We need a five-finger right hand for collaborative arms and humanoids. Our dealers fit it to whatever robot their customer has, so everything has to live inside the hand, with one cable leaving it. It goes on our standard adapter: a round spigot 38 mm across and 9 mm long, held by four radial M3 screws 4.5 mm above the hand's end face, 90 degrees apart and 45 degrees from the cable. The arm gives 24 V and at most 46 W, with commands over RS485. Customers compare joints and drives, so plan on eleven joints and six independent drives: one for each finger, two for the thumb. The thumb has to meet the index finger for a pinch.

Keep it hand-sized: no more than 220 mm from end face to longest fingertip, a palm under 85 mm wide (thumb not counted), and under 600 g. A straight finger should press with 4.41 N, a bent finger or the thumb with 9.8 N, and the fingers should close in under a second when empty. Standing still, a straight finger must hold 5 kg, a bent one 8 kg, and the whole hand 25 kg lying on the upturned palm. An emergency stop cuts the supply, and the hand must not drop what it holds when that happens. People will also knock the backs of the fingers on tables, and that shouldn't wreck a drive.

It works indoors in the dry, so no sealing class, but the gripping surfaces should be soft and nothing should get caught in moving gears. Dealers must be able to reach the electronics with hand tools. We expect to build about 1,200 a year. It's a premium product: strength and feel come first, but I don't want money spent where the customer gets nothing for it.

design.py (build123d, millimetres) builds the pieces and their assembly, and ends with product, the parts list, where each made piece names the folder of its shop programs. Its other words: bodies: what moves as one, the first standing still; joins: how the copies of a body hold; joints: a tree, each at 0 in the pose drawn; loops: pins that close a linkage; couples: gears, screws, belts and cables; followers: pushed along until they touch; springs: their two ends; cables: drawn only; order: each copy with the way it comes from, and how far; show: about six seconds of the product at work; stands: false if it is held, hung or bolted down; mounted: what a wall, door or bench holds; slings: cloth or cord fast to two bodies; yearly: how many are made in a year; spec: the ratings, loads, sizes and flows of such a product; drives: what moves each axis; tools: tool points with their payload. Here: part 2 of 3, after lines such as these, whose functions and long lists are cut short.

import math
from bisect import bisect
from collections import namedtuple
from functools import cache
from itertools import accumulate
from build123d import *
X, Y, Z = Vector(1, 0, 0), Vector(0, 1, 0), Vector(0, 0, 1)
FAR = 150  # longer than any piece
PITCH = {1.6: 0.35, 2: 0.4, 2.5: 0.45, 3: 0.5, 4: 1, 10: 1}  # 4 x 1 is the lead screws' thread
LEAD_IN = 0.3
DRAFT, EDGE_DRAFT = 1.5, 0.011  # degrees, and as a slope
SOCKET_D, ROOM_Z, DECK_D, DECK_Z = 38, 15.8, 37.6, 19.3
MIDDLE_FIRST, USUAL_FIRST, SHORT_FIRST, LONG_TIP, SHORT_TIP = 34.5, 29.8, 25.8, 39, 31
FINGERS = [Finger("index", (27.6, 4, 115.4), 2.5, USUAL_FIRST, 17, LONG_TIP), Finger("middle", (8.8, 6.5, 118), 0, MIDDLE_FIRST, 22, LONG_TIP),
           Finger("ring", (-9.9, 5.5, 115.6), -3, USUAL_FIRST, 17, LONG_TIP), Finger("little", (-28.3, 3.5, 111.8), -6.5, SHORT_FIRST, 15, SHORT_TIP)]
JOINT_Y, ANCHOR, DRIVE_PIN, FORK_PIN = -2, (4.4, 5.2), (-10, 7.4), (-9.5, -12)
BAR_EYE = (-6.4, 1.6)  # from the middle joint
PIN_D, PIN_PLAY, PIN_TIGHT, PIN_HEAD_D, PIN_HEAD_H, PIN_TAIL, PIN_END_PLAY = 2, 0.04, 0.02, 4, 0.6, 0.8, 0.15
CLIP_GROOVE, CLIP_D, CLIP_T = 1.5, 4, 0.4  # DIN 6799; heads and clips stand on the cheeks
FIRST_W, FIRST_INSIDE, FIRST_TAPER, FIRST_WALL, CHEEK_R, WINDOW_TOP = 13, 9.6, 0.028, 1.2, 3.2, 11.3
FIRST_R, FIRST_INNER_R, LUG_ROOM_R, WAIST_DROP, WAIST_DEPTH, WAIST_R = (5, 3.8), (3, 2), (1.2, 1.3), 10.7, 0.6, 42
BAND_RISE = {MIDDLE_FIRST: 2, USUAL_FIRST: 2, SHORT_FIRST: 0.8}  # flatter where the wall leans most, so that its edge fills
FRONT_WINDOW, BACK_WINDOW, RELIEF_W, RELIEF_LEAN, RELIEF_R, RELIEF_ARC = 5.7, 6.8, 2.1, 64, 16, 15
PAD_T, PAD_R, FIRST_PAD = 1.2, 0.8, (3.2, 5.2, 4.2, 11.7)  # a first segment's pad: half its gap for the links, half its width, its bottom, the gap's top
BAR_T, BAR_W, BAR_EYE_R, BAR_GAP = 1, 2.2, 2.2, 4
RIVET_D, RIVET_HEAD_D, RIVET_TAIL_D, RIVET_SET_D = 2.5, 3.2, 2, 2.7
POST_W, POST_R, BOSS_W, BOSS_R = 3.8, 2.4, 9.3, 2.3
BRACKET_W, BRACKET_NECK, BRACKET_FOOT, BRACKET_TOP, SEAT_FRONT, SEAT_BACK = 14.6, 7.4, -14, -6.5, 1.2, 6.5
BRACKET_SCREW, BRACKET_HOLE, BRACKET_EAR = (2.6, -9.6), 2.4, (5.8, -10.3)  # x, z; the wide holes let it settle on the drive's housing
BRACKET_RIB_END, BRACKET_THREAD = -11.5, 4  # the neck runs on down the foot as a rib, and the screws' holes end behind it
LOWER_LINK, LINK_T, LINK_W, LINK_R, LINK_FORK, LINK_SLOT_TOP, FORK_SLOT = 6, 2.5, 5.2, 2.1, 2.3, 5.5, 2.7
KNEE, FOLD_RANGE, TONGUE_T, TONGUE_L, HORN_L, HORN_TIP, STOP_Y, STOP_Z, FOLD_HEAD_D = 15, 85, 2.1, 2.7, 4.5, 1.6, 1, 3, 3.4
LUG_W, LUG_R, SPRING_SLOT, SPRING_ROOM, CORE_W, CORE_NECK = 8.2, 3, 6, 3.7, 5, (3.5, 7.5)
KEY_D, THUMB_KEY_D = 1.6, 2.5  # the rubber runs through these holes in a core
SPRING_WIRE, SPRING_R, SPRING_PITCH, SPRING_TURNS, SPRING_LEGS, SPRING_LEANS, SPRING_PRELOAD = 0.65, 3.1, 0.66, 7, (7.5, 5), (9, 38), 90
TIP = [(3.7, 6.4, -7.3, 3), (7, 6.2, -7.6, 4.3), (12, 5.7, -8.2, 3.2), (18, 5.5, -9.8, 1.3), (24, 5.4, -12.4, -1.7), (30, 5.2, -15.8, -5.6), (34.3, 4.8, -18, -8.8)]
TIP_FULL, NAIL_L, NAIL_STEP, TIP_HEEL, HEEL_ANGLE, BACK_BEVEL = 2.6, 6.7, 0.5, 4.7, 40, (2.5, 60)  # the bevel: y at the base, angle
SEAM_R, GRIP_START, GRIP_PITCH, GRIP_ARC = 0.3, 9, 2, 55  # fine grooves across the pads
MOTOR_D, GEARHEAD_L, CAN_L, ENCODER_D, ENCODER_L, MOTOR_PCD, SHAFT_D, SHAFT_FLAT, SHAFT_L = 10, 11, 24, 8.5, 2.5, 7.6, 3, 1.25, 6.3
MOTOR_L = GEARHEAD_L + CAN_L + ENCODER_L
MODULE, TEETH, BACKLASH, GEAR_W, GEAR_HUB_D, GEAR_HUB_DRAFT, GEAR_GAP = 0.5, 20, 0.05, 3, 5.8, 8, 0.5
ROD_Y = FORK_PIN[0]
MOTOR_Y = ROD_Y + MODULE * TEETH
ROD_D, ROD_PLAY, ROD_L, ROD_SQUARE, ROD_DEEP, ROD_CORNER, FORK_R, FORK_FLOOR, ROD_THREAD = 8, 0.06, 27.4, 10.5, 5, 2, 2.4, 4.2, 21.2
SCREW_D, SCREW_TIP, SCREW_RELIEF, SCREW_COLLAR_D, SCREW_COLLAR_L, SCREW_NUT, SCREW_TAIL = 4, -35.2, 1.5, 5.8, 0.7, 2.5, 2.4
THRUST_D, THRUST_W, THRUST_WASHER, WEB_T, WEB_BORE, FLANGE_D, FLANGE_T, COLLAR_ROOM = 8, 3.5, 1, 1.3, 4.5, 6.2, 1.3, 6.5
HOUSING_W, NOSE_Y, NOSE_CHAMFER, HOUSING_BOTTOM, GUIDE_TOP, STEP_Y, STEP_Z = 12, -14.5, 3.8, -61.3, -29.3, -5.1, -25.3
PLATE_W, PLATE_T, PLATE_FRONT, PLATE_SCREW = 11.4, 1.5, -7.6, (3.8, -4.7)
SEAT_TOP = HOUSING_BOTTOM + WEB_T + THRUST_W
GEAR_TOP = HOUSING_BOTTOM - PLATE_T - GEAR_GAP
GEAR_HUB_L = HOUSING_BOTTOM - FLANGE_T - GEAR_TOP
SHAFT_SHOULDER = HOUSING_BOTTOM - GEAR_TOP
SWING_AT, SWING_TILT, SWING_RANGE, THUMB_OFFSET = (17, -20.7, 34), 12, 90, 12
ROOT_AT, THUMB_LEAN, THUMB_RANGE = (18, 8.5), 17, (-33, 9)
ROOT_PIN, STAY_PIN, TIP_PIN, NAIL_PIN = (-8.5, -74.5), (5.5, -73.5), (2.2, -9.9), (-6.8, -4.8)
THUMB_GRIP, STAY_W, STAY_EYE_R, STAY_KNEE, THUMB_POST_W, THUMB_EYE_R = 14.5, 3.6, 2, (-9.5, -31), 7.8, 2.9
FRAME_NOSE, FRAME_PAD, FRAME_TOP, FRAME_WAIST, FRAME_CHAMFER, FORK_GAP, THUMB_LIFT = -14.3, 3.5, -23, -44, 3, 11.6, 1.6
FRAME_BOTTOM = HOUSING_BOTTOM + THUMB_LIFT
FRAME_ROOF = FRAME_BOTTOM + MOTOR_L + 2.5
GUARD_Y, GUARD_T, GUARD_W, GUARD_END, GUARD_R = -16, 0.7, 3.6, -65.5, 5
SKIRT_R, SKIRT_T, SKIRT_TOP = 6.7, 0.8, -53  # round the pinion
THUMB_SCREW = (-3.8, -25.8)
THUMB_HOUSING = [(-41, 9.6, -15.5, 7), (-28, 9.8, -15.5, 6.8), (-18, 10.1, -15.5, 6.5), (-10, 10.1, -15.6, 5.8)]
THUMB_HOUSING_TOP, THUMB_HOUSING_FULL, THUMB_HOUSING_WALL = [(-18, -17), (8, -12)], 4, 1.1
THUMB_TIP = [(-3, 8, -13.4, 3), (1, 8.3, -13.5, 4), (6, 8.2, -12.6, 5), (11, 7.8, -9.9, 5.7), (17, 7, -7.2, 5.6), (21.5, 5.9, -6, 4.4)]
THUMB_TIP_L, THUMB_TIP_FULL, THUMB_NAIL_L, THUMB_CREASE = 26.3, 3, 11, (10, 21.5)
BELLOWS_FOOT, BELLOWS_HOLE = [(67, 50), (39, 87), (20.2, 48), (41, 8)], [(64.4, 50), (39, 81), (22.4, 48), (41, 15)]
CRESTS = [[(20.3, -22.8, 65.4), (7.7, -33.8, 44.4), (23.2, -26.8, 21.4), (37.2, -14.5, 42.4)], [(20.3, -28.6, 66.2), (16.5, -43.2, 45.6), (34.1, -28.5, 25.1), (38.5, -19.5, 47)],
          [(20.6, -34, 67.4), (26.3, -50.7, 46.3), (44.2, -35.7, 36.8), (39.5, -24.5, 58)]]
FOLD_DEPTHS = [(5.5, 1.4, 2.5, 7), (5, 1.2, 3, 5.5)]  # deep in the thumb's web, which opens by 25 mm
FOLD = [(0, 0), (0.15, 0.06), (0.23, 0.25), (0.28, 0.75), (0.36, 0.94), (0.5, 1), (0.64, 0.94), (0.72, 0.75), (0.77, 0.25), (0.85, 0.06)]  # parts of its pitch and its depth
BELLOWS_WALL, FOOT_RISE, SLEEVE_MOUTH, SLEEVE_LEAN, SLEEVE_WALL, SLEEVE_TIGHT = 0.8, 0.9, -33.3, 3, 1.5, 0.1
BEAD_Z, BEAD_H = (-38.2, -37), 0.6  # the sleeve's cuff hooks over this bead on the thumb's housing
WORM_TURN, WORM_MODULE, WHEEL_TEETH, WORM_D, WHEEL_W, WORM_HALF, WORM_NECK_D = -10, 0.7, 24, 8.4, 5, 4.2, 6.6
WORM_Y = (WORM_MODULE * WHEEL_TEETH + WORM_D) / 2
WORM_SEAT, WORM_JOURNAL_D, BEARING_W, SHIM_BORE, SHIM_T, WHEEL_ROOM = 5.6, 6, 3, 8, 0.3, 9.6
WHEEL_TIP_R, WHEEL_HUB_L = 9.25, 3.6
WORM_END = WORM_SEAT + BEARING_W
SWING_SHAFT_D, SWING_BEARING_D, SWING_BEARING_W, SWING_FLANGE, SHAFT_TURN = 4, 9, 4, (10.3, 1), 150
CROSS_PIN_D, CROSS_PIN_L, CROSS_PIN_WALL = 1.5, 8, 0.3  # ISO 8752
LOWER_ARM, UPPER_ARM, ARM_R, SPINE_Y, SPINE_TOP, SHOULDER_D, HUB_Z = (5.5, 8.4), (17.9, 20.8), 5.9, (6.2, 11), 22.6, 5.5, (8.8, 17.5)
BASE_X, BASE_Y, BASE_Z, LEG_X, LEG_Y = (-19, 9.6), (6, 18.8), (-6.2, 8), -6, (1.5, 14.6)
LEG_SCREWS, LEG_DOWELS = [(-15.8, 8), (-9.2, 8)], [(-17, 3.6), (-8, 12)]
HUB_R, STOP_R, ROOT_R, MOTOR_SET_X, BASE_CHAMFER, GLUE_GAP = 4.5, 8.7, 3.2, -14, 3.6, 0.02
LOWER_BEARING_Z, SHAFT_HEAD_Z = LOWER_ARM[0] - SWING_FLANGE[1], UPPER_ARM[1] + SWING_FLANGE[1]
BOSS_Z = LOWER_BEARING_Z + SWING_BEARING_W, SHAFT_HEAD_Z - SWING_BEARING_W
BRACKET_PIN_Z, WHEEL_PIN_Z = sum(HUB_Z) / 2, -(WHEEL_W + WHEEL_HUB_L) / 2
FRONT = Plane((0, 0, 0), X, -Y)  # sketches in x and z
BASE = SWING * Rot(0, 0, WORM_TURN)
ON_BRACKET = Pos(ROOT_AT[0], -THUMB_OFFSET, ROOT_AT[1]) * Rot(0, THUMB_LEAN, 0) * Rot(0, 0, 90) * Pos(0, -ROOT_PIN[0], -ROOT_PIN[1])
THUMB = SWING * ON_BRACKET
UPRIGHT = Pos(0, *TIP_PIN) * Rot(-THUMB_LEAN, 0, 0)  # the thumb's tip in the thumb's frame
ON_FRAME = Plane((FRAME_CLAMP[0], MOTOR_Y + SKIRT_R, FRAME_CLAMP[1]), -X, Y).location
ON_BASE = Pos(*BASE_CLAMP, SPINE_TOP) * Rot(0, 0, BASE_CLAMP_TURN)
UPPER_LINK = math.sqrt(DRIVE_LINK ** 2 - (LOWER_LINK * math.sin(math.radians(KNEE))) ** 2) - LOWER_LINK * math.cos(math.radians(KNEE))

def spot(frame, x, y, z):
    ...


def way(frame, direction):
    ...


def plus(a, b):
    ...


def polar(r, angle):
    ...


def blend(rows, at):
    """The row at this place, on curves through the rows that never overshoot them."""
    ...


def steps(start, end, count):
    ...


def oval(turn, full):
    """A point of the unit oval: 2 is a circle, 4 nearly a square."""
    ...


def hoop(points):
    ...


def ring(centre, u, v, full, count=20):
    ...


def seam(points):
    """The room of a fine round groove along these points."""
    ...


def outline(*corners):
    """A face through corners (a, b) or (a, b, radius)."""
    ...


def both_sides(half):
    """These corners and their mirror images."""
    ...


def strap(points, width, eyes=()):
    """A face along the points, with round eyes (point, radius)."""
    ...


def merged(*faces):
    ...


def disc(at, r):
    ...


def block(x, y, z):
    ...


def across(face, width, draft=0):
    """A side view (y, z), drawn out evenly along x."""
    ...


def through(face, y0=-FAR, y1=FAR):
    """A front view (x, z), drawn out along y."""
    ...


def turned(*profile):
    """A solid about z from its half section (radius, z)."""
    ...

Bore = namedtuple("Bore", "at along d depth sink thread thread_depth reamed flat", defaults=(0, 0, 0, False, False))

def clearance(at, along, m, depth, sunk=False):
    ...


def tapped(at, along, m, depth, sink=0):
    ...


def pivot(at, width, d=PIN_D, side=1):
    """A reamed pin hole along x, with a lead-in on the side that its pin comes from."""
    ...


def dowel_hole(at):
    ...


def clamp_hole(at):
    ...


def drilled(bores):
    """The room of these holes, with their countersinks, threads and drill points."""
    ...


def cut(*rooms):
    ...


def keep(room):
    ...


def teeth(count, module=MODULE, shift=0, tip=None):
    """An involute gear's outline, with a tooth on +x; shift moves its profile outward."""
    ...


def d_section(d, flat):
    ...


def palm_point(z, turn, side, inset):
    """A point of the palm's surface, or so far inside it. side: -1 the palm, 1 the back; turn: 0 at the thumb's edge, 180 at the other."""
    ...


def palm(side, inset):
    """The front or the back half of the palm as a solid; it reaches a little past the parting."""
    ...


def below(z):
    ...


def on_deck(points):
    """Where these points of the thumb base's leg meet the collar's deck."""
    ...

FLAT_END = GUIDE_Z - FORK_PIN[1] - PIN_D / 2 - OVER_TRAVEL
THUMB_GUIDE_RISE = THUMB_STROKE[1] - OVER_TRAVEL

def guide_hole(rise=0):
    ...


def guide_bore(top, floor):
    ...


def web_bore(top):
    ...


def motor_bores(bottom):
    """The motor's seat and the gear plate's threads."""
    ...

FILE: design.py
def screw_bush_profile():
    """Its flange's outer face is at z = 0; the shank is 0.03 tight in the web."""
    bore, shank, end = SHAFT_D / 2 + 0.015, WEB_BORE / 2 + 0.015, 0.1 - FLANGE_T - WEB_T
    return [(bore, 0), (FLANGE_D / 2, 0), (FLANGE_D / 2, -FLANGE_T), (shank, -FLANGE_T), (shank, end + 0.2), (shank - 0.2, end), (bore, end)]


def make_screw_bush():
    """It guides the lead screw, and its flange takes the thrust that runs against the thrust bearing's way: 16 MPa under a knock of 280 N."""
    with BuildPart() as bush:
        revolve(FRONT * outline(*screw_bush_profile()), Axis.Z)
    return bush.part


def plate_outline():
    half = [(PLATE_W / 2, PLATE_FRONT, 0.6), (PLATE_W / 2, PLATE_FRONT + 0.9), (HOUSING_W / 2, PLATE_SCREW[1] - 0.8), (HOUSING_W / 2, MOTOR_Y + 2, 2), (2.5, SEAT_BACK - 0.8, 2)]
    return outline(*both_sides(half))


def plate_screws():
    return [(side * x, y) for x, y in ((MOTOR_PCD / 2, MOTOR_Y), PLATE_SCREW) for side in (-1, 1)]


def plate_holes():
    return [clearance((x, y, 0), Z, 1.6, 2, sunk=True) for x, y in plate_screws()]


def plate_blank():
    with BuildSketch() as sketch:
        add(plate_outline())
        add(merged(disc((0, ROD_Y), THRUST_D / 2 + 0.1), disc((0, MOTOR_Y), SHAFT_D / 2 + 0.2)), mode=Mode.SUBTRACT)
    return sketch.sketch


def make_gear_plate():
    with BuildPart() as plate:
        extrude(plate_blank(), amount=PLATE_T)
        cut(*drilled(plate_holes()))
    return plate.part


SCREW_NECK = GEAR_TOP - GEAR_W


def screw_profile():
    """The lead thread, which locks itself; a collar and a journal for the bush and the thrust bearing; M2.5 for the nut, which takes up their end play."""
    root, journal, collar = SCREW_D / 2 - 0.62, SHAFT_D / 2 - 0.005, SEAT_TOP + SCREW_COLLAR_L
    return [(0, SCREW_TIP), (root, SCREW_TIP), (SCREW_D / 2, SCREW_TIP - 0.62), (SCREW_D / 2, collar + SCREW_RELIEF), (root, collar + SCREW_RELIEF), (root, collar),
            (SCREW_COLLAR_D / 2, collar), (SCREW_COLLAR_D / 2, SEAT_TOP), (journal, SEAT_TOP), (journal, SCREW_NECK + 1.2), (journal - 0.3, SCREW_NECK + 0.9), (0.95, SCREW_NECK + 0.9), (0.95, SCREW_NECK + 0.1),
            (SCREW_NUT / 2, SCREW_NECK + 0.1), (SCREW_NUT / 2, SCREW_NECK - SCREW_TAIL + 0.3), (SCREW_NUT / 2 - 0.3, SCREW_NECK - SCREW_TAIL), (0, SCREW_NECK - SCREW_TAIL)]


def make_lead_screw():
    with BuildPart() as screw:
        revolve(FRONT * outline(*screw_profile()), Axis.Z)
        cut(block((SHAFT_FLAT + 0.005, FAR), (-FAR, FAR), (-FAR, GEAR_TOP + GEAR_HUB_L + 0.2)))  # drives the gear
    return screw.part


def rod_holes():
    return [pivot((0, 0), LINK_W)]


ROD_NUT = Bore(Vector(0, 0, -ROD_L), Z, SCREW_D - PITCH[SCREW_D], ROD_THREAD + 1.5 * PITCH[SCREW_D], SCREW_D + 0.4, SCREW_D, ROD_THREAD, flat=True)


def make_nut_rod():
    r = (ROD_D - ROD_PLAY) / 2
    with BuildPart() as rod:
        add(turned((0, -ROD_L), (r - 0.3, -ROD_L), (r, 0.3 - ROD_L), (r, FORK_R), (0, FORK_R)))
        head = across(outline((-ROD_DEEP / 2, -FAR), (ROD_DEEP / 2, -FAR), (ROD_DEEP / 2, FORK_R, ROD_CORNER), (-ROD_DEEP / 2, FORK_R, ROD_CORNER)), LINK_W)
        cut(block((-FAR, FAR), (-FAR, FAR), (-ROD_SQUARE, FAR)) - head, block((-FORK_SLOT / 2, FORK_SLOT / 2), (-FAR, FAR), (-FORK_FLOOR, FAR)))
        cut(across(outline((ROD_DEEP / 2, 0), (ROD_DEEP / 2, FLAT_END, PIN_D / 2), (ROD_D, FLAT_END), (ROD_D, 0)), FAR))  # the guide pin keys it over the whole stroke, and stops it
        cut(*drilled([ROD_NUT, *rod_holes()]))
    return rod.part


def gear_bore():
    return d_section(SHAFT_D + 0.03, SHAFT_FLAT + 0.02)


def make_spur_gear():
    with BuildPart() as gear:
        extrude(teeth(TEETH), amount=-GEAR_W)
        extrude(disc((0, 0), GEAR_HUB_D / 2), amount=GEAR_HUB_L, taper=GEAR_HUB_DRAFT)
        extrude(gear_bore(), amount=10, both=True, mode=Mode.SUBTRACT)
    return gear.part


def make_gear_motor():
    r, can, end = MOTOR_D / 2, GEARHEAD_L + CAN_L, MOTOR_L
    with BuildPart() as motor:
        add(turned((SHAFT_D / 2 + 0.03, 0), (r - 0.2, 0), (r, 0.2), (r, GEARHEAD_L), (r - 0.1, GEARHEAD_L), (r - 0.1, can), (ENCODER_D / 2, can), (ENCODER_D / 2, end), (0, end), (0, 4), (SHAFT_D / 2 + 0.03, 4)))
        cut(*drilled([Bore(Vector(side * MOTOR_PCD / 2, 0, 0), Z, 1.6, 3.2, flat=True) for side in (-1, 1)]))
    return motor.part


def make_motor_shaft():
    with BuildPart() as shaft:
        add(turned((0, 3.95), (SHAFT_D / 2, 3.95), (SHAFT_D / 2, 0.3 - SHAFT_L), (SHAFT_D / 2 - 0.3, -SHAFT_L), (0, -SHAFT_L)))
        cut(block((SHAFT_FLAT, FAR), (-FAR, FAR), (-FAR, -SHAFT_SHOULDER)))  # the pinion stops on the flat's end
    return shaft.part


# ================================================================ Fingers
def bar_length(first):
    return math.dist(ANCHOR, plus((JOINT_Y, first), BAR_EYE))


def bracket_holes():
    return [pivot((0, 0), BOSS_W), pivot(ANCHOR, POST_W, RIVET_D),
            *(tapped((side * x, SEAT_BACK, z), -Y, m, depth) for (x, z), m, depth in ((BRACKET_SCREW, 2, BRACKET_THREAD), (BRACKET_EAR, 1.6, 6.2)) for side in (-1, 1))]


def bracket_casting():
    with BuildPart() as bracket:
        add(across(outline((SEAT_FRONT, BRACKET_FOOT, 0.5), (SEAT_BACK + 1, BRACKET_FOOT), (SEAT_BACK + 1, BRACKET_TOP), (SEAT_FRONT, BRACKET_TOP)), BRACKET_W, 0.6))
        cut(block((-FAR, FAR), (SEAT_BACK, FAR), (-FAR, FAR)))  # a slide forms the flat seat
        add(across(merged(outline((SEAT_FRONT, BRACKET_TOP - 1), (SEAT_BACK, BRACKET_TOP - 1), (SEAT_BACK, -1.5), (ANCHOR[0] + POST_R, ANCHOR[1]), (ANCHOR[0] - 1.8, ANCHOR[1] + 1.5), (-1.9, 0)), disc(ANCHOR, POST_R)), POST_W))
        add(across(outline((SEAT_FRONT + 0.5, BRACKET_FOOT + 0.3), (SEAT_BACK - 0.2, BRACKET_TOP - 3), (SEAT_BACK - 0.2, -1.5, 1.5), (0, 1.5), (-2, 0), (0, BRACKET_TOP), (0, BRACKET_RIB_END)), BRACKET_NECK, 1.5))
        add(across(disc((0, 0), BOSS_R), BOSS_W, 1))
    return bracket.part


def make_knuckle_bracket():
    with BuildPart() as bracket:
        add(bracket_casting())
        cut(*drilled(bracket_holes()))
    return bracket.part


def tube_section(z, width, front, back, r_front, r_back):
    """A rounded box across the finger, with a slight ridge in front and behind for draft."""
    lean = width / 2 * math.tan(math.radians(DRAFT))
    half = [(width / 2, front + lean, r_front), (width / 2, back - lean, r_back)]
    return Plane.XY.offset(z) * outline((0, front), *half, (0, back), *[(-x, y, r) for x, y, r in half[::-1]])


def first_rows(first):
    return [(-5, -14.4, 5.3), (5, -13.8, 5.3), (13, -12.7, 5.3), (first - 5, -9, 3.5), (first + 5, -6.8, 2.7)]


def first_body(first):
    """A first segment's outside, before it is trimmed and hollowed."""
    rows = first_rows(first)
    with BuildPart() as body:
        loft([tube_section(z, FIRST_W, *blend(rows, z), *FIRST_R) for z in steps(-5, first + 4, 7)])
    return body.part


def first_core(first):
    """The room inside a first segment, with its two windows: one tapered slide forms it."""
    rows, corners = first_rows(first), [(-6, *FIRST_INNER_R), (first - WAIST_DROP, *FIRST_INNER_R), (first - 1, *LUG_ROOM_R), (first + 5, *LUG_ROOM_R)]
    with BuildPart() as core:
        loft([tube_section(z, FIRST_INSIDE - FIRST_TAPER * z, blend(rows, z)[0] + FIRST_WALL, blend(rows, z)[1] - FIRST_WALL + 0.015 * max(15 - z, 0), *blend(corners, z))
              for z in steps(-6, first + 5, 9)], ruled=True)
        for width, y0, y1 in ((FRONT_WINDOW, -16, -8), (BACK_WINDOW, 1, 8)):
            add(through(outline((-width / 2 - 0.2, -5.5), (width / 2 + 0.2, -5.5), (width / 2, WINDOW_TOP, 0.8), (-width / 2, WINDOW_TOP, 0.8)), y0, y1))
    return core.part


def first_holes(first):
    return [pivot((0, 0), FIRST_W), pivot((JOINT_Y, first), FIRST_W)]


def first_casting(first, band):
    joint, rise = (JOINT_Y, first), BAND_RISE[first]
    side = outline((0, 0), (CHEEK_R, 0), (6.5, 6), (6.5, first - 3.8), (JOINT_Y + CHEEK_R, first - 4.5, 0.6), (JOINT_Y + CHEEK_R, first), (JOINT_Y - CHEEK_R, first),
                   (JOINT_Y - 4.3, band + rise, 4), (-15, band - rise), (-15, 4), (-12, 1.3, 2), (-4.5, 1.3, 1.5), (-CHEEK_R, 0))
    with BuildPart() as segment:
        add(first_body(first))
        keep(across(merged(side, disc((0, 0), CHEEK_R), disc(joint, CHEEK_R)), FIRST_W + 2, 0.6))
        cut(first_core(first), *[through(disc((way_out * (FIRST_W / 2 + WAIST_R - WAIST_DEPTH), first - WAIST_DROP), WAIST_R), -20, 10) for way_out in (-1, 1)])
        with BuildSketch(Plane.YZ):  # a blow on the finger's back folds it: the drive pin runs up this slot
            with BuildLine(mode=Mode.PRIVATE):
                slot = JernArc(plus(DRIVE_PIN, polar(0.04, RELIEF_LEAN)), polar(1, RELIEF_LEAN), RELIEF_R, -RELIEF_ARC)
            SlotArc(slot, RELIEF_W)
        extrude(amount=FIRST_W, both=True, mode=Mode.SUBTRACT)
    return segment.part


def first_segment(first, band):
    with BuildPart() as segment:
        add(first_casting(first, band))
        cut(*drilled(first_holes(first)))
    return segment.part


def make_first_segment():
    return first_segment(FINGERS[0].first, FINGERS[0].band)


def make_long_first_segment():
    return first_segment(FINGERS[1].first, FINGERS[1].band)


def make_short_first_segment():
    return first_segment(FINGERS[3].first, FINGERS[3].band)


def first_pad(first, band):
    """A soft horseshoe on the gripping side; the links pass through its gap."""
    body, (inner, outer, low, sill) = first_body(first), FIRST_PAD
    with BuildPart() as pad:
        add(Pos(0, -PAD_T, 0) * body)
        keep(through(outline(*both_sides([(inner, sill, PAD_R), (inner, low, PAD_R), (outer, low, PAD_R), (outer, band - BAND_RISE[first], PAD_R)])), -20, -8))
        cut(body)
    return pad.part


def make_first_pad():
    return first_pad(FINGERS[0].first, FINGERS[0].band)


def make_long_first_pad():
    return first_pad(FINGERS[1].first, FINGERS[1].band)


def make_short_first_pad():
    return first_pad(FINGERS[3].first, FINGERS[3].band)


def link_blank(points, width, eye):
    return strap(points, width, [(p, eye) for p in (points[0], points[-1])])


# An eye's hole and its countersink
PIN_EYE, HEAD_EYE, TAIL_EYE = (PIN_D, PIN_D + 0.4), (RIVET_D, RIVET_HEAD_D), (RIVET_TAIL_D, RIVET_SET_D)
BAR_HOLES, STAY_HOLES = (HEAD_EYE, TAIL_EYE), (PIN_EYE, PIN_EYE)


def link_holes(points, holes):
    return [Bore(Vector(*p, BAR_T), -Z, d, 2, sink, reamed=True) for p, (d, sink) in zip((points[0], points[-1]), holes)]


def flat_link(points, width, eye, holes):
    with BuildPart() as link:
        extrude(link_blank(points, width, eye), amount=BAR_T)
        cut(*drilled(link_holes(points, holes)))
    return link.part


def coupling_bar(first):
    return flat_link([(0, 0), (bar_length(first), 0)], BAR_W, BAR_EYE_R, BAR_HOLES)


def make_coupling_bar():
    return coupling_bar(USUAL_FIRST)


def make_long_coupling_bar():
    return coupling_bar(MIDDLE_FIRST)


def make_short_coupling_bar():
    return coupling_bar(SHORT_FIRST)


RIVET_SHOULDER = -BAR_T - BAR_GAP


def rivet_shank():
    """Its shoulder holds the bars apart."""
    r = (RIVET_D - PIN_PLAY) / 2
    return [(0, 0), (RIVET_HEAD_D / 2, 0), (r, r - RIVET_HEAD_D / 2), (r, RIVET_SHOULDER)]


def make_bar_rivet():
    r, end = RIVET_TAIL_D / 2, RIVET_SHOULDER - BAR_T
    with BuildPart() as rivet:
        revolve(FRONT * outline(*rivet_shank(), (r, RIVET_SHOULDER), (r, end + RIVET_SET_D / 2 - r), (RIVET_SET_D / 2, end), (0, end)), Axis.Z)
    return rivet.part


def upper_link_holes():
    return [pivot((0, 0), LINK_W, PIN_D - PIN_TIGHT, -1)._replace(sink=FOLD_HEAD_D), pivot((0, UPPER_LINK), LINK_W, PIN_D - PIN_TIGHT, -1)]


def make_upper_link():
    """The web at the back of its slot is the stop for the lower link's horn."""
    half = LINK_FORK / 2
    with BuildPart() as link:
        add(across(outline((-LINK_R, -LINK_R, LINK_R - 0.1), (LINK_R, -LINK_R, LINK_R - 0.1), (LINK_R, UPPER_LINK + LINK_R, LINK_R - 0.1), (-LINK_R, UPPER_LINK + LINK_R, 1.2)), LINK_W))
        cut(through(outline((-half, -5), (half, -5), (half, LINK_SLOT_TOP, 1), (-half, LINK_SLOT_TOP, 1)), -FAR, STOP_Y), block((-half, half), (-FAR, FAR), (-5, STOP_Z)))
        cut(*drilled(upper_link_holes()))
    return link.part


def lower_link_holes():
    return [pivot((0, 0), LINK_T), pivot((0, LOWER_LINK), TONGUE_T, PIN_D + PIN_PLAY)]


def lower_link_blank():
    horn = [(0, 0), polar(LINK_R, 30), (STOP_Y, STOP_Z - 0.7, 1.5), (STOP_Y, HORN_L, 0.3), (STOP_Y - HORN_TIP, HORN_L, 0.8), polar(LINK_R, 162)]
    return merged(strap([(0, 0), (0, LOWER_LINK)], 2 * LINK_R), Pos(0, LOWER_LINK) * Rot(0, 0, -KNEE) * outline(*horn))


def make_lower_link():
    with BuildPart() as link:
        add(across(lower_link_blank(), LINK_T))
        for side in (-1, 1):
            cut(block(sorted((side * TONGUE_T / 2, side * FAR)), (-FAR, FAR), (LOWER_LINK - TONGUE_L, FAR)))
        cut(*drilled(lower_link_holes()))
    return link.part


def fold_pin_profile():
    """Flush on both sides, so that the knee passes the first segment's window."""
    r = PIN_D / 2
    return [(0, 0), (FOLD_HEAD_D / 2, 0), (r, r - FOLD_HEAD_D / 2), (r, 0.2 - LINK_W), (r - 0.2, -LINK_W), (0, -LINK_W)]


def make_fold_pin():
    with BuildPart() as pin:
        revolve(FRONT * outline(*fold_pin_profile()), Axis.Z)
    return pin.part

def tip_rows(length):
    """The short tip is the long one with less between its base and its dome."""
    start, end = TIP[1], TIP[-1]
    f = (end[0] - LONG_TIP + length - start[0]) / (end[0] - start[0])
    return [*TIP[:2], *((start[0] + (z - start[0]) * f, half, front + (1 - f) * (start[2] - front), back + (1 - f) * (start[2] - front)) for z, half, front, back in TIP[2:])]


def domed(rows, top, full, lean):
    """A solid through rows (z, half width, front, back) that closes in a dome at the height 'top'."""
    sections = [(z, *blend(rows, z)) for z in steps(rows[0][0], rows[-1][0], 11)]
    z, half, front, back = rows[-1]
    for turn in (22, 42, 60, 74, 84):
        f, rise = polar(1, turn)
        middle = (front + back) / 2 + lean * rise * (top - z)
        sections.append((z + (top - z) * rise, half * f, middle - (back - front) / 2 * f, middle + (back - front) / 2 * f))
    return Solid.make_loft([ring((0, (front + back) / 2, z), X * half, Y * (back - front) / 2, full) for z, half, front, back in sections])


def on_tip(rows, z, turn, full, lift=0):
    half, front, back = blend(rows, z)
    a, b = oval(turn, full)
    return Vector(a * (half + lift), (front + back) / 2 + b * ((back - front) / 2 + lift), z)


def run_out(count):
    """How far a groove's middle stands off the surface: it runs out at both ends."""
    return [(0.4 + 1.1 * t ** 4) * SEAM_R for t in steps(-1, 1, count)]


def groove(rows, z, middle, full):
    return seam([on_tip(rows, z, turn, full, lift) for turn, lift in zip(steps(middle - GRIP_ARC, middle + GRIP_ARC, 10), run_out(10))])


def grip_grooves(rows, middle, full):
    return [groove(rows, z, middle, full) for z in range(GRIP_START, int(rows[-1][0]) + 1, GRIP_PITCH)]


def eye_room():
    """The bars' eyes turn in this hollow under the tip."""
    return across(disc(BAR_EYE, BAR_EYE_R + 0.3), 20)


def tip_body(length):
    rows = tip_rows(length)
    nail = length - NAIL_L
    y = blend(rows, nail)[2] - NAIL_STEP
    with BuildPart() as tip:
        add(domed(rows, length, TIP_FULL, -0.5))
        cut(across(outline((y, nail), (y + 3, nail + 1), (y + 3, length + 1), (y - 0.75 * (NAIL_L + 1), length + 1)), FAR))
        keep(through(outline(*both_sides([(TIP_HEEL, TIP[0][0]), plus((TIP_HEEL, TIP[0][0]), polar(10, HEEL_ANGLE)), (10, FAR)]))))
        bevel = BACK_BEVEL[0], TIP[0][0]
        cut(across(outline(plus(bevel, polar(-1, BACK_BEVEL[1])), plus(bevel, (6, -1)), plus(bevel, polar(10, BACK_BEVEL[1]))), FAR))
        add([eye_room(), *grip_grooves(rows, -90, TIP_FULL), seam([Vector(x, y, nail) for x in (-8, 8)])], mode=Mode.SUBTRACT)
    return tip.part


def core_holes():
    return [pivot((0, 0), LUG_W), pivot(BAR_EYE, POST_W, RIVET_D, -1)]


def spring_leg(k):
    """Where a leg leaves the coil and where it ends, from the middle joint: 0 bears on the first segment, 1 in the tip."""
    start = polar(SPRING_R, SPRING_LEANS[k])
    return start, plus(start, polar(SPRING_LEGS[k], SPRING_LEANS[k] + (90 if k else -90)))


def spring_pocket():
    """The room for the spring in a tip core: a slide forms it from below."""
    start, end = spring_leg(1)
    wall = lambda t: plus((start[0] + (end[0] - start[0]) * t, start[1] + (end[1] - start[1]) * t), polar(SPRING_WIRE / 2, SPRING_LEANS[1]))
    side = outline((-SPRING_ROOM - 0.3, -25), (7.5, -25), (7, CORE_NECK[0] - 0.2), wall(0.4), wall(1.12), (-1.2, wall(1.12)[1]), polar(SPRING_ROOM, 120), polar(SPRING_ROOM, 178))
    return across(merged(side, disc((0, 0), SPRING_ROOM)), 2 * SPRING_SLOT) & through(outline(*both_sides([(SPRING_SLOT / 2 + 0.4, -25), (SPRING_SLOT / 2 - 0.1, 7)])))


def core_spine(length):
    """Height, middle and half depth of the core inside the rubber."""
    return [(z, sum(blend(tip_rows(length), z)[1:]) / 2, r) for z, r in zip(steps(CORE_NECK[1] - 1, length - 6.5, 3), (3, 2.7, 2.3, 1.9))]


def core_solid(length):
    spine, (low, high) = core_spine(length), CORE_NECK
    with BuildPart() as core:
        add(across(outline(*[(y + r, z) for z, y, r in spine[:-1]], (spine[-1][1] + 1.7, spine[-1][0] + 0.5, 1), (spine[-1][1] - 2.2, spine[-1][0] + 0.5, 0.6), *[(y - r, z) for z, y, r in spine[-2::-1]]), CORE_W, DRAFT))
        add(across(merged(disc((0, 0), LUG_R), outline((-LUG_R, 0), (LUG_R, 0), (1.9, low + 0.5), (1.9, high, 1), (-5.6, high, 1), (-5.6, low))), LUG_W, 0.6))
        cut(eye_room())  # the lug's cheeks reach to this hollow, and a web ties each to the bars' post
        add(across(merged(disc(BAR_EYE, POST_R), outline(plus(BAR_EYE, polar(POST_R, 260)), (-2, -1.5), (-2, low + 2), (-5.4, low + 2), plus(BAR_EYE, polar(POST_R, 125)))), POST_W))
        cut(*[across(disc(((a[1] + b[1]) / 2, (a[0] + b[0]) / 2), KEY_D / 2), 20) for a, b in zip(spine, spine[1:])])
    return core.part


def core_casting(length):
    with BuildPart() as core:
        add(core_solid(length))
        cut(spring_pocket())
    return core.part


def tip_core(length):
    with BuildPart() as core:
        add(core_casting(length))
        cut(*drilled(core_holes()))
    return core.part


def tip_cover(length):
    with BuildPart() as cover:
        add(tip_body(length))
        cut(core_solid(length))
    return cover.part


def make_tip_core():
    return tip_core(LONG_TIP)


def make_short_tip_core():
    return tip_core(SHORT_TIP)


def make_tip_cover():
    return tip_cover(LONG_TIP)


def make_short_tip_cover():
    return tip_cover(SHORT_TIP)


SPRING_SWEEP = 360 * SPRING_TURNS + SPRING_LEANS[1] - SPRING_LEANS[0]
SPRING_LENGTH = SPRING_PITCH * SPRING_SWEEP / 360


def make_finger_spring():
    """A torsion spring of music wire about z, stress-relieved: it opens the finger and keeps the links taut. 21 N mm open; 39 in a fist, at 1440 MPa."""
    with BuildPart() as spring:
        add(turned(*[(SPRING_R + a * SPRING_WIRE / 2, z) for a, z in ((-1, -SPRING_WIRE / 2), (1, -SPRING_WIRE / 2), (1, SPRING_LENGTH + SPRING_WIRE / 2), (-1, SPRING_LENGTH + SPRING_WIRE / 2))]))
        for k, z in enumerate((0, SPRING_LENGTH)):
            start, end = (Vector(*p, z) for p in spring_leg(k))
            add(Solid.make_cylinder(SPRING_WIRE / 2 - 0.005, SPRING_LEGS[k], Plane(start, z_dir=end - start)))
    return spring.part


def pin_profile(grip):
    r, groove, end = (PIN_D - PIN_PLAY) / 2, -grip - PIN_END_PLAY, -grip - PIN_END_PLAY - CLIP_T - 0.05
    tail = end - PIN_TAIL
    return [(0, PIN_HEAD_H), (PIN_HEAD_D / 2, PIN_HEAD_H, 0.25), (PIN_HEAD_D / 2, 0), (r, 0), (r, groove), (CLIP_GROOVE / 2, groove), (CLIP_GROOVE / 2, end), (r, end),
            (r, tail + 0.2), (r - 0.2, tail), (0, tail)]


def headed_pin(grip):
    with BuildPart() as pin:
        revolve(FRONT * outline(*pin_profile(grip)), Axis.Z)
    return pin.part


def make_joint_pin():
    return headed_pin(FIRST_W)


def make_link_pin():
    return headed_pin(LINK_W)


def make_thumb_pin():
    return headed_pin(THUMB_GRIP)


# ================================================================ Thumb
STAY_GAP = THUMB_GRIP - 2 * BAR_T


def frame_holes():
    return [*motor_bores(FRAME_BOTTOM), guide_hole(THUMB_GUIDE_RISE), pivot(TIP_PIN, THUMB_POST_W), pivot(ROOT_PIN, THUMB_GRIP, side=-1), clamp_hole(ON_FRAME),
            *(tapped((side * HOUSING_W / 2, *THUMB_SCREW), -side * X, 1.6, 3) for side in (-1, 1))]


def frame_bores():
    """The thumb's rod pushes where a finger's pulls, so its thrust bearing lies above the web, and its bush's flange below."""
    return [guide_bore(FRAME_TOP, FRAME_BOTTOM + WEB_T), web_bore(FRAME_BOTTOM + WEB_T)]


def pinion_skirt():
    """It keeps the bellows and the lead off the pinion; its square corner takes the lead's clamp."""
    with BuildPart() as skirt:
        extrude(Plane.XY.offset(GUARD_END) * disc((0, MOTOR_Y), SKIRT_R), amount=SKIRT_TOP - GUARD_END)
        extrude(Plane.XY.offset(GUARD_END) * disc((0, MOTOR_Y), SKIRT_R - SKIRT_T), amount=FRAME_BOTTOM - GUARD_END, mode=Mode.SUBTRACT)
        add(block((0, HOUSING_W / 2), (0, MOTOR_Y + SKIRT_R), (FRAME_BOTTOM, SKIRT_TOP)))
        keep(block((-FAR, FAR), (FRAME_PAD, FAR), (-FAR, FAR)))
    return skirt.part


def make_thumb_frame():
    """Its pad side is open along the motor; the motor's plug goes through the skirt first."""
    root, cheek, x = ROOT_PIN, FRAME_BOTTOM + 5, HOUSING_W / 2
    with BuildPart() as frame:
        add(across(outline((NOSE_Y, FRAME_BOTTOM), (FRAME_PAD, FRAME_BOTTOM), (FRAME_PAD, FRAME_ROOF), (STEP_Y, FRAME_ROOF), (STEP_Y, FRAME_TOP), (FRAME_NOSE, FRAME_TOP),
                           (FRAME_NOSE, FRAME_WAIST), (NOSE_Y, FRAME_WAIST - 6)), HOUSING_W))
        for side in (-1, 1):  # chamfers clear the housing
            corner = outline((side * (x - FRAME_CHAMFER - 1), FRAME_NOSE - 1), (side * (x + 1), FRAME_NOSE - 1), (side * (x + 1), FRAME_NOSE + FRAME_CHAMFER + 1))
            extrude(Plane.XY.offset(FRAME_WAIST) * corner, amount=FAR, dir=Z, mode=Mode.SUBTRACT)
        add(across(merged(disc(TIP_PIN, THUMB_EYE_R - 0.3), outline((-3, FRAME_ROOF - 1), (FRAME_PAD, FRAME_ROOF - 1), (TIP_PIN[0] + 2.4, TIP_PIN[1] - 1), (TIP_PIN[0] - 2.4, TIP_PIN[1] + 0.8))), THUMB_POST_W))
        cheeks = merged(disc(root, ROOT_R), outline((NOSE_Y + 0.5, cheek), (-7.3, cheek), (root[0] + ROOT_R, root[1]), (root[0] - ROOT_R + 0.1, root[1] - 0.6), (NOSE_Y + 0.5, FRAME_BOTTOM - 1)))
        add(across(cheeks, THUMB_GRIP))
        guard = outline((NOSE_Y + 1, FRAME_WAIST - 6), (NOSE_Y, FRAME_WAIST - 6), (GUARD_Y, FRAME_BOTTOM), (GUARD_Y, GUARD_END), (NOSE_Y + 1, GUARD_END))
        add(across(guard, GUARD_W))  # it keeps the bellows off the gear
        extrude(Plane.XY.offset(FRAME_BOTTOM) * outline(*both_sides([(FORK_GAP / 2, GUARD_Y + GUARD_T, GUARD_R), (FORK_GAP / 2, 10)])), amount=FAR, dir=-Z, mode=Mode.SUBTRACT)
        cut(block((-FORK_GAP / 2, FORK_GAP / 2), (-FAR, FAR), (-FAR, GUARD_END)))
        add(pinion_skirt())
        cut(*drilled(frame_bores() + frame_holes()))
    return frame.part


STAY_PATH = [FORK_PIN, STAY_KNEE, STAY_PIN]


def make_thumb_stay():
    """It ties the nut rod to the swing bracket, so the rod's travel bends the whole thumb."""
    return flat_link(STAY_PATH, STAY_W, STAY_EYE_R, STAY_HOLES)


YOKE_L = math.dist(FORK_PIN, NAIL_PIN)


def yoke_holes():
    return [pivot((0, 0), STAY_GAP - 0.1), pivot((0, YOKE_L), THUMB_POST_W)]


def make_thumb_yoke():
    with BuildPart() as yoke:
        add(across(strap([(0, 0), (0, YOKE_L)], 2 * LINK_R), STAY_GAP - 0.1))
        cut(block((-LINK_W / 2 - 0.05, LINK_W / 2 + 0.05), (-FAR, FAR), (-FAR, FORK_R + 0.8)))
        for side in (-1, 1):
            cut(block(sorted((side * THUMB_POST_W / 2, side * FAR)), (-FAR, FAR), (YOKE_L - THUMB_EYE_R - 0.3, FAR)))
        cut(*drilled(yoke_holes()))
    return yoke.part


NAIL_EYE = tuple(spot(UPRIGHT.inverse(), 0, *NAIL_PIN))[1:]
CORE_ROOF = 5.8
THUMB_KEYS = [Bore(Vector((THUMB_POST_W - 1) / 2, y, z), -X, THUMB_KEY_D, THUMB_POST_W) for y, z in ((-1.6, 12), (-1, 17.5))]  # for the rubber


def thumb_core_holes():
    return [pivot((0, 0), THUMB_GRIP), pivot(NAIL_EYE, THUMB_GRIP)]


def thumb_core_solid():
    with BuildPart() as core:
        add(across(merged(strap([(0, 0), NAIL_EYE], 2 * THUMB_EYE_R - 0.6), outline((1.2, 0), (0.5, CORE_ROOF + 2.4, 1), (-7.5, CORE_ROOF + 2.4, 1), plus(NAIL_EYE, (0, 1)))), THUMB_GRIP))
        add(across(outline((1.5, CORE_ROOF), (2.8, 14), (1.5, 21.5, 1.5), (-3, 21.5, 1.5), (-7.5, CORE_ROOF + 2), (-7.5, CORE_ROOF)), THUMB_POST_W - 1))
        cut(*drilled(THUMB_KEYS))
    return core.part


def thumb_core_gap():
    return block((-THUMB_POST_W / 2 - 0.1, THUMB_POST_W / 2 + 0.1), (-FAR, FAR), (-FAR, CORE_ROOF))


def make_thumb_core():
    with BuildPart() as core:
        add(thumb_core_solid())
        cut(thumb_core_gap(), *drilled(thumb_core_holes()))
    return core.part


def thumb_tip_body():
    nail = THUMB_TIP_L - THUMB_NAIL_L
    y = blend(THUMB_TIP, nail)[1] + NAIL_STEP
    with BuildPart() as tip:
        add(domed(THUMB_TIP, THUMB_TIP_L, THUMB_TIP_FULL, -0.1))
        creases = [seam([on_tip(THUMB_TIP, z, turn, THUMB_TIP_FULL, lift) for z, lift in zip(steps(*THUMB_CREASE, 8), run_out(8))]) for turn in (15, 165)]
        add([*grip_grooves(THUMB_TIP, 90, THUMB_TIP_FULL), *creases], mode=Mode.SUBTRACT)
        cut(across(outline((y, nail), (y + 3.2, THUMB_TIP_L + 1), (-20, THUMB_TIP_L + 1), (-20, nail + 2)), FAR))
        cut(across(merged(outline((-20, 6.5), (NAIL_EYE[0], NAIL_EYE[1] + 0.5), (-5, -1), (0, 0.5), (10, 1), (10, -9), (-20, -9)), disc((0, 0), THUMB_EYE_R), disc(NAIL_EYE, THUMB_EYE_R)), FAR))
        cut(thumb_core_gap() & block((-FAR, FAR), (-FAR, 3), (-FAR, FAR)))
    return tip.part


def make_thumb_cover():
    with BuildPart() as cover:
        add(thumb_tip_body())
        cut(thumb_core_solid())
    return cover.part


def housing_ring(z, inset):
    half, back, pad = blend(THUMB_HOUSING, z)
    return (0, (back + pad) / 2, z), X * (half - inset), Y * ((pad - back) / 2 - inset)


@cache
def housing_body(inset):
    return Solid.make_loft([ring(*housing_ring(z, inset), THUMB_HOUSING_FULL) for z in steps(THUMB_HOUSING[0][0] - inset, THUMB_HOUSING[-1][0] + inset, 5)])


HOUSING_HEAD = blend(THUMB_HOUSING, THUMB_SCREW[1])[0]


def thumb_housing(side):
    with BuildPart() as half:
        add(housing_body(0))
        add(Solid.make_loft([ring(*housing_ring(z, -rise), THUMB_HOUSING_FULL) for z, rise in zip(BEAD_Z, (0.1, BEAD_H))]))
        boss = Solid.make_cone(1.8, 2, 5, Plane((side * HOUSING_W / 2, *THUMB_SCREW), z_dir=side * X))
        cut(housing_body(THUMB_HOUSING_WALL) - boss, block(sorted((0, -side * FAR)), (-FAR, FAR), (-FAR, FAR)))
        cut(across(outline(*THUMB_HOUSING_TOP, (8, 0), (-18, 0)), FAR), *drilled([clearance((side * HOUSING_HEAD, *THUMB_SCREW), -side * X, 1.6, 4, sunk=True)]))
    return half.part


def make_thumb_housing_front():
    return thumb_housing(-1)


def make_thumb_housing_back():
    return thumb_housing(1)


BELLOWS_TURNS = steps(-90, 270, 32)[:-1]
BELLOWS_ROOT = Plane((15, -7, 44), z_dir=(0.5, -0.87, 0))  # inside the palm, facing the thumb


def round_through(top, inner, bottom, outer, full=2):
    """The values round a ring that has these four at its quarters."""
    return [(top + bottom) * ((1 + c) / 4) + (inner + outer) * ((1 - c) / 4) + (top - bottom) * (a / 2) + (inner - outer) * (b / 2)
            for (a, b), c in ((oval(t, full), polar(1, 2 * t)[0]) for t in BELLOWS_TURNS)]


def on_palm(edge, inset=0):
    return [palm_point(p.X, p.Y, -1, inset) for p in round_through(*map(Vector, edge), 2.2)]


def on_housing(z, inset, lean=0):
    centre, side, pad = housing_ring(z, inset)
    pad += Z * pad.length * math.tan(math.radians(lean))
    return [spot(THUMB, *(Vector(centre) + pad * a - side * b)) for a, b in (oval(t, THUMB_HOUSING_FULL) for t in BELLOWS_TURNS)]


def between(a, b, t):
    return [p + (q - p) * t for p, q in zip(a, b)]


def fold_rings():
    """The middle of the bellows' wall, from its foot to its sleeve."""
    crests = [round_through(*map(Vector, crest), 2.15) for crest in CRESTS]
    root, cuff = on_palm(BELLOWS_HOLE, -FOOT_RISE), on_housing(BEAD_Z[1], BELLOWS_WALL / 2 - SLEEVE_WALL)
    rings = [between(root, crests[0], t) for t in (0, 0.4, 0.7)]
    for a, b, depths in zip(crests, crests[1:], FOLD_DEPTHS):
        middle = between(a, b, 0.5)
        centre = sum(middle, Vector()) / len(middle)
        sunk = [(centre - p).normalized() * depth for p, depth in zip(middle, round_through(*depths))]
        rings += [[p + s * deep for p, s in zip(between(a, b, t), sunk)] for t, deep in FOLD]
    return [*rings, *(between(crests[-1], cuff, t) for t in (0, 0.06, 0.16, 0.35, 0.6, 0.82, 1))]


def wall_rings(offset):
    """The rings that lie so far outside the wall's middle."""
    rings, walls = fold_rings(), []
    for before, points, after in zip(rings, rings[1:], rings[2:]):
        along = [(p - a).normalized() + (b - p).normalized() for a, p, b in zip(before, points, after)]
        around = [b - a for a, b in zip([points[-1], *points], [*points[1:], points[0]])]
        walls.append([p + u.cross(v).normalized() * offset for p, u, v in zip(points, around, along)])
    return walls


def sunk_in_palm(points):
    return [p.project_to_plane(BELLOWS_ROOT) for p in points]


def thumb_hole():
    return Solid.extrude(Face(hoop(sunk_in_palm(on_palm(BELLOWS_HOLE)))), BELLOWS_ROOT.z_dir * 30)


def bellows_body(foot, *wall):
    """A solid within one face of the wall, from its foot in the palm through these rings."""
    root = between(sunk_in_palm(foot), [BELLOWS_ROOT.origin] * len(foot), 0.4)
    rings = [root, between(root, foot, 0.6), foot, *wall]
    spacing = [0, *accumulate(math.sqrt(sum((p - q).length for p, q in zip(a, b))) for a, b in zip(rings, rings[1:]))]
    meridians = [Wire([Edge.make_spline(list(points), parameters=spacing)]) for points in zip(*rings)]
    tube = Shell.make_loft([*meridians, meridians[0]])
    return Solid(Shell([tube.face(), *(Face(Wire([end])) for end in tube.edges() if end.is_closed)]))


def bellows_room():
    with BuildPart() as room:
        add(bellows_body(on_palm(BELLOWS_HOLE, 0.3), *wall_rings(-BELLOWS_WALL / 2), on_housing(BEAD_Z[1], BELLOWS_WALL - SLEEVE_WALL)))
        add(Solid.make_loft([hoop(on_housing(z, SLEEVE_TIGHT)) for z in (BEAD_Z[0], SLEEVE_MOUTH + 2)]))
    return room.part


def bellows_outside():
    flare = between(on_palm(BELLOWS_FOOT, -FOOT_RISE), on_palm(BELLOWS_HOLE, -FOOT_RISE), 0.45)
    return bellows_body(on_palm(BELLOWS_FOOT, 0.3), flare, *wall_rings(BELLOWS_WALL / 2), on_housing(BEAD_Z[1], -SLEEVE_WALL), on_housing(SLEEVE_MOUTH, -SLEEVE_WALL, SLEEVE_LEAN))


def make_thumb_bellows():
    """Silicone of 30 Shore A. Its flared foot is bonded on the skin; its cuff is tight on the thumb's housing, behind the bead."""
    with BuildPart() as bellows:
        add(bellows_outside())
        cut(bellows_room(), palm(-1, 0))
    return bellows.part


# ================================================================ Swing drive
def base_bores():
    """One seat takes the worm's two bearings, a shim and the motor, so that the worm's thrust ends on a shoulder or on the gearhead's case."""
    return [Bore(Vector(BASE_X[0], WORM_Y, 0), X, MOTOR_D + GLUE_GAP, WORM_END - BASE_X[0], MOTOR_D + 2 * LEAD_IN, reamed=True, flat=True),
            Bore(Vector(BASE_X[0], WORM_Y, 0), X, SHIM_BORE, BASE_X[1] - BASE_X[0] + 1),
            Bore(Vector(0, 0, UPPER_ARM[1]), -Z, SWING_BEARING_D + GLUE_GAP, UPPER_ARM[1] - LOWER_ARM[0] + 1, SWING_BEARING_D + 2 * LEAD_IN, reamed=True)]


def base_holes():
    foot = [*(tapped((*p, DECK_Z), Z, 3, 5.5) for p in on_deck(LEG_SCREWS)), *(dowel_hole((*p, DECK_Z)) for p in on_deck(LEG_DOWELS))]
    return [tapped((MOTOR_SET_X, WORM_Y, BASE_Z[1]), -Z, 2.5, 4.5), clamp_hole(ON_BASE), *(b._replace(at=spot(BASE.inverse(), *b.at), along=way(BASE.inverse(), Z)) for b in foot)]


def make_thumb_base():
    with BuildPart() as base:
        add(block(BASE_X, BASE_Y, BASE_Z))
        add(block((BASE_X[0], LEG_X), LEG_Y, (-30, BASE_Z[0] + 2)))
        spine = outline((-ARM_R - 0.8, SPINE_Y[0] - 1.2), (-ARM_R, 0), (ARM_R, 0), (ARM_R + 0.8, SPINE_Y[0] - 1.2), (ARM_R + 0.8, SPINE_Y[1], 2), (-ARM_R - 0.8, SPINE_Y[1], 2))
        extrude(Plane.XY.offset(LOWER_ARM[0]) * merged(disc((0, 0), ARM_R), spine), amount=SPINE_TOP - LOWER_ARM[0])
        cut(block((-FAR, FAR), (-FAR, SPINE_Y[0] - 0.7), (UPPER_ARM[1], FAR)))  # the spine stands higher, so that the lead passes over the shaft's head
        web = outline((-ARM_R, 0), (-ARM_R - 0.8, BASE_Y[0], 3.1), (-11, BASE_Y[0]), (-11, SPINE_Y[1]), (BASE_X[1], SPINE_Y[1]), (BASE_X[1], BASE_Y[0]), (ARM_R, 0))
        extrude(Plane.XY.offset(BASE_Z[0]) * web, amount=BASE_Z[1] - BASE_Z[0], dir=Z)
        cut(block((-FAR, FAR), (-FAR, SPINE_Y[0]), (LOWER_ARM[1], UPPER_ARM[0])))  # the bracket's stops strike the spine
        extrude(Plane.XY.offset(LOWER_ARM[0]) * disc((0, 0), WHEEL_ROOM), amount=-FAR, mode=Mode.SUBTRACT)
        cut(across(outline((BASE_Y[1] - BASE_CHAMFER, BASE_Z[0] - 0.01), (BASE_Y[1] + 0.01, BASE_Z[0] - 0.01), (BASE_Y[1] + 0.01, BASE_Z[0] + BASE_CHAMFER)), FAR))
        cut(BASE.inverse() * below(DECK_Z), *drilled(base_bores() + base_holes()))
    return base.part


STAY_AT = tuple(spot(ON_BRACKET, 0, *STAY_PIN))[::2]


def cross_hole(r, z, turn=0):
    """For a spring pin, through a hub or a shaft of this radius."""
    return Bore(Vector(*polar(r, turn), z), Vector(*polar(-1, turn), 0), CROSS_PIN_D, 2 * r)


def swing_bracket_holes():
    eyes = (ROOT_AT, FORK_GAP), (STAY_AT, STAY_GAP)
    pins = [Bore(Vector(x, -THUMB_OFFSET - (gap - 0.1) / 2, z), Y, PIN_D, gap + 1, PIN_D + 2 * LEAD_IN, reamed=True) for (x, z), gap in eyes]
    return [Bore(Vector(0, 0, BOSS_Z[1]), -Z, SWING_SHAFT_D, BOSS_Z[1] - BOSS_Z[0] + 1, SWING_SHAFT_D + 2 * LEAD_IN, reamed=True), *pins, cross_hole(HUB_R, BRACKET_PIN_Z, SHAFT_TURN)]


def make_swing_bracket():
    reach, spine = math.degrees(math.acos(SPINE_Y[0] / STOP_R)), 90 + WORM_TURN
    stops = spine - reach - 1, spine + reach + SWING_RANGE + 1
    near, far, arm = -THUMB_OFFSET + STAY_GAP / 2 - 0.05, -THUMB_OFFSET - STAY_GAP / 2 + 0.05, STAY_AT[0] - 2.5
    step, end, fork = STAY_AT[0] + 5, ROOT_AT[0] + ROOT_R, (STAY_GAP - FORK_GAP) / 2
    plan = merged(disc((0, 0), HUB_R), outline((0, 0), polar(HUB_R, stops[0] - 35), polar(STOP_R, stops[0] - 8), polar(STOP_R, stops[0]), polar(HUB_R, stops[0] + 25)),
                  outline(polar(HUB_R, stops[1] - 25), polar(STOP_R, stops[1]), polar(STOP_R, stops[1] + 10), (arm - 2.5, near - 2.5, 3), (arm - 1, far, 1), (step, far), (step + 1, far + fork), (end + 1, far + fork),
                          (end + 1, near - fork), (step + 1, near - fork), (step, near), (arm, near), (arm, 0)))
    side = merged(disc(ROOT_AT, ROOT_R), outline((-10, HUB_Z[0]), (step - 2, HUB_Z[0]), plus(ROOT_AT, polar(ROOT_R, 250)), plus(ROOT_AT, polar(ROOT_R, 50)), (STAY_AT[0] + 1.5, HUB_Z[1]), (-10, HUB_Z[1])))
    with BuildPart() as bracket:
        extrude(plan, amount=HUB_Z[1])  # its hollow back leaves room for the bellows' foot
        keep(through(side) + block((-FAR, FAR), (0, FAR), HUB_Z))
        extrude(Plane.XY.offset(BOSS_Z[0]) * disc((0, 0), SHOULDER_D / 2), amount=BOSS_Z[1] - BOSS_Z[0])  # it bears on the inner rings
        cut(*drilled(swing_bracket_holes()))
    return bracket.part


def shaft_profile():
    r, top, end = SWING_SHAFT_D / 2 - 0.005, SHAFT_HEAD_Z, -WHEEL_W / 2 - WHEEL_HUB_L - LEAD_IN
    return [(0, top + 1), (SHOULDER_D / 2 - 0.3, top + 1), (SHOULDER_D / 2, top + 0.7), (SHOULDER_D / 2, top), (r, top), (r, end + LEAD_IN), (r - LEAD_IN, end), (0, end)]


SHAFT_HOLES = [cross_hole(SWING_SHAFT_D / 2, z) for z in (BRACKET_PIN_Z, WHEEL_PIN_Z)]


def make_swing_shaft():
    with BuildPart() as shaft:
        revolve(FRONT * outline(*shaft_profile()), Axis.Z)
        cut(*drilled(SHAFT_HOLES))
    return shaft.part


WORM_LEAD, WORM_TIP_R, WORM_ROOT_R = math.pi * WORM_MODULE, WORM_D / 2 + WORM_MODULE, WORM_D / 2 - 1.25 * WORM_MODULE
WORM_MOUTH = Bore(Vector(0, 0, -WORM_END), Z, SHAFT_D + 0.2, SHAFT_SHOULDER, SHAFT_D + 0.2 + 2 * LEAD_IN)


def worm_half():
    """From the thread to one end: a neck that bears on the inner ring, and the journal."""
    r = (WORM_JOURNAL_D - GLUE_GAP) / 2
    return [(WORM_TIP_R, WORM_HALF), (WORM_NECK_D / 2, WORM_HALF), (WORM_NECK_D / 2, WORM_SEAT), (r, WORM_SEAT), (r, WORM_END - LEAD_IN), (r - LEAD_IN, WORM_END), (0, WORM_END)]


def worm_bore():
    """It slips on the motor's shaft, and passes it torque only."""
    return d_section(SHAFT_D + 0.06, SHAFT_FLAT + 0.03)


def worm_gap(r):
    """Half the width of the worm's groove at this radius."""
    return WORM_LEAD / 4 + 0.01 + (r - WORM_D / 2) * math.tan(math.radians(20))


def throat_section(z):
    """The wheel's teeth so far from its middle, where they follow the worm round."""
    shift, turn = math.hypot(WORM_D / 2, z) - WORM_D / 2, math.degrees(math.atan2(z, WORM_D / 2)) / WHEEL_TEETH
    return Pos(0, 0, z) * Rot(0, 0, turn) * teeth(WHEEL_TEETH, WORM_MODULE, shift, WORM_MODULE * (WHEEL_TEETH / 2 + 1) + shift)

def make_worm_wheel():
    """Throated, so that the worm bears on it along a line."""
    with BuildPart() as wheel:
        loft([throat_section(z) for z in steps(-WHEEL_W / 2, WHEEL_W / 2, 4)])
        Cylinder(WHEEL_TIP_R, 2 * WHEEL_W, mode=Mode.INTERSECT)
        extrude(disc((0, 0), HUB_R), amount=-WHEEL_W / 2 - WHEEL_HUB_L)
        extrude(disc((0, 0), SHOULDER_D / 2), amount=LOWER_BEARING_Z)  # it bears on the inner ring
        cut(*drilled([Bore(Vector(0, 0, LOWER_BEARING_Z), -Z, SWING_SHAFT_D, 12, SWING_SHAFT_D + 2 * LEAD_IN), cross_hole(HUB_R, WHEEL_PIN_Z)]))
    return wheel.part


def make_worm():
    section = FRONT * outline(*[(r, side * worm_gap(r)) for r, side in ((WORM_ROOT_R, -1), (WORM_TIP_R + 0.1, -1), (WORM_TIP_R + 0.1, 1), (WORM_ROOT_R, 1))])
    groove = Solid.sweep(section.face(), Edge.make_helix(WORM_LEAD, WORM_LEAD, WORM_D / 2), is_frenet=True)
    with BuildPart() as worm:
        revolve(FRONT * outline(*worm_half(), *[(r, -z) for r, z in worm_half()[::-1]]), Axis.Z)
        cut(*[Pos(0, 0, k * WORM_LEAD) * groove for k in range(-3, 3)])
        extrude(worm_bore(), amount=WORM_END + 1, both=True, mode=Mode.SUBTRACT)
        cut(*drilled([WORM_MOUTH]))
    return worm.part


# ================================================================ Standard and bought parts
def screw(m, length, head_d, head_h, kind, rim=0):
    """kind: 'sunk' (its length includes the head, whose edge is 'rim' high), 'pan' or 'socket'."""
    shank = [(m / 2, 0.12 * m - length), (0.38 * m, -length), (0, -length)]
    head = {"sunk": [(0, 0), (head_d / 2, 0), *[(head_d / 2, -rim)] * bool(rim), (m / 2, (m - head_d) / 2 - rim)],
            "pan": [(0, head_h), (0.3 * head_d, head_h), (head_d / 2, 0.45 * head_h), (head_d / 2, 0), (m / 2, 0)],
            "socket": [(0, head_h), (0.45 * head_d, head_h), (head_d / 2, 0.9 * head_h), (head_d / 2, 0), (m / 2, 0)]}[kind]
    with BuildPart() as part:
        add(turned(*head, *shank))
        with BuildSketch(Plane.XY.offset(head_h)):
            if kind == "socket" or (kind, m) == ("sunk", 2):
                RegularPolygon(0.4 * m - 0.15 * (m == 2), 6, major_radius=False)
            else:
                Rectangle(m, 0.25 * m)
                Rectangle(0.25 * m, m)
        extrude(amount=-0.4 * m, mode=Mode.SUBTRACT)
    return part.part


def set_screw(m, length):
    with BuildPart() as part:
        add(turned((0, 0), (m / 2, 0), (m / 2, 0.12 * m - length), (0.38 * m, -length), (0, -length)))
        with BuildSketch():
            RegularPolygon(0.23 * m, 6, major_radius=False)
        extrude(amount=-0.4 * length, mode=Mode.SUBTRACT)
    return part.part
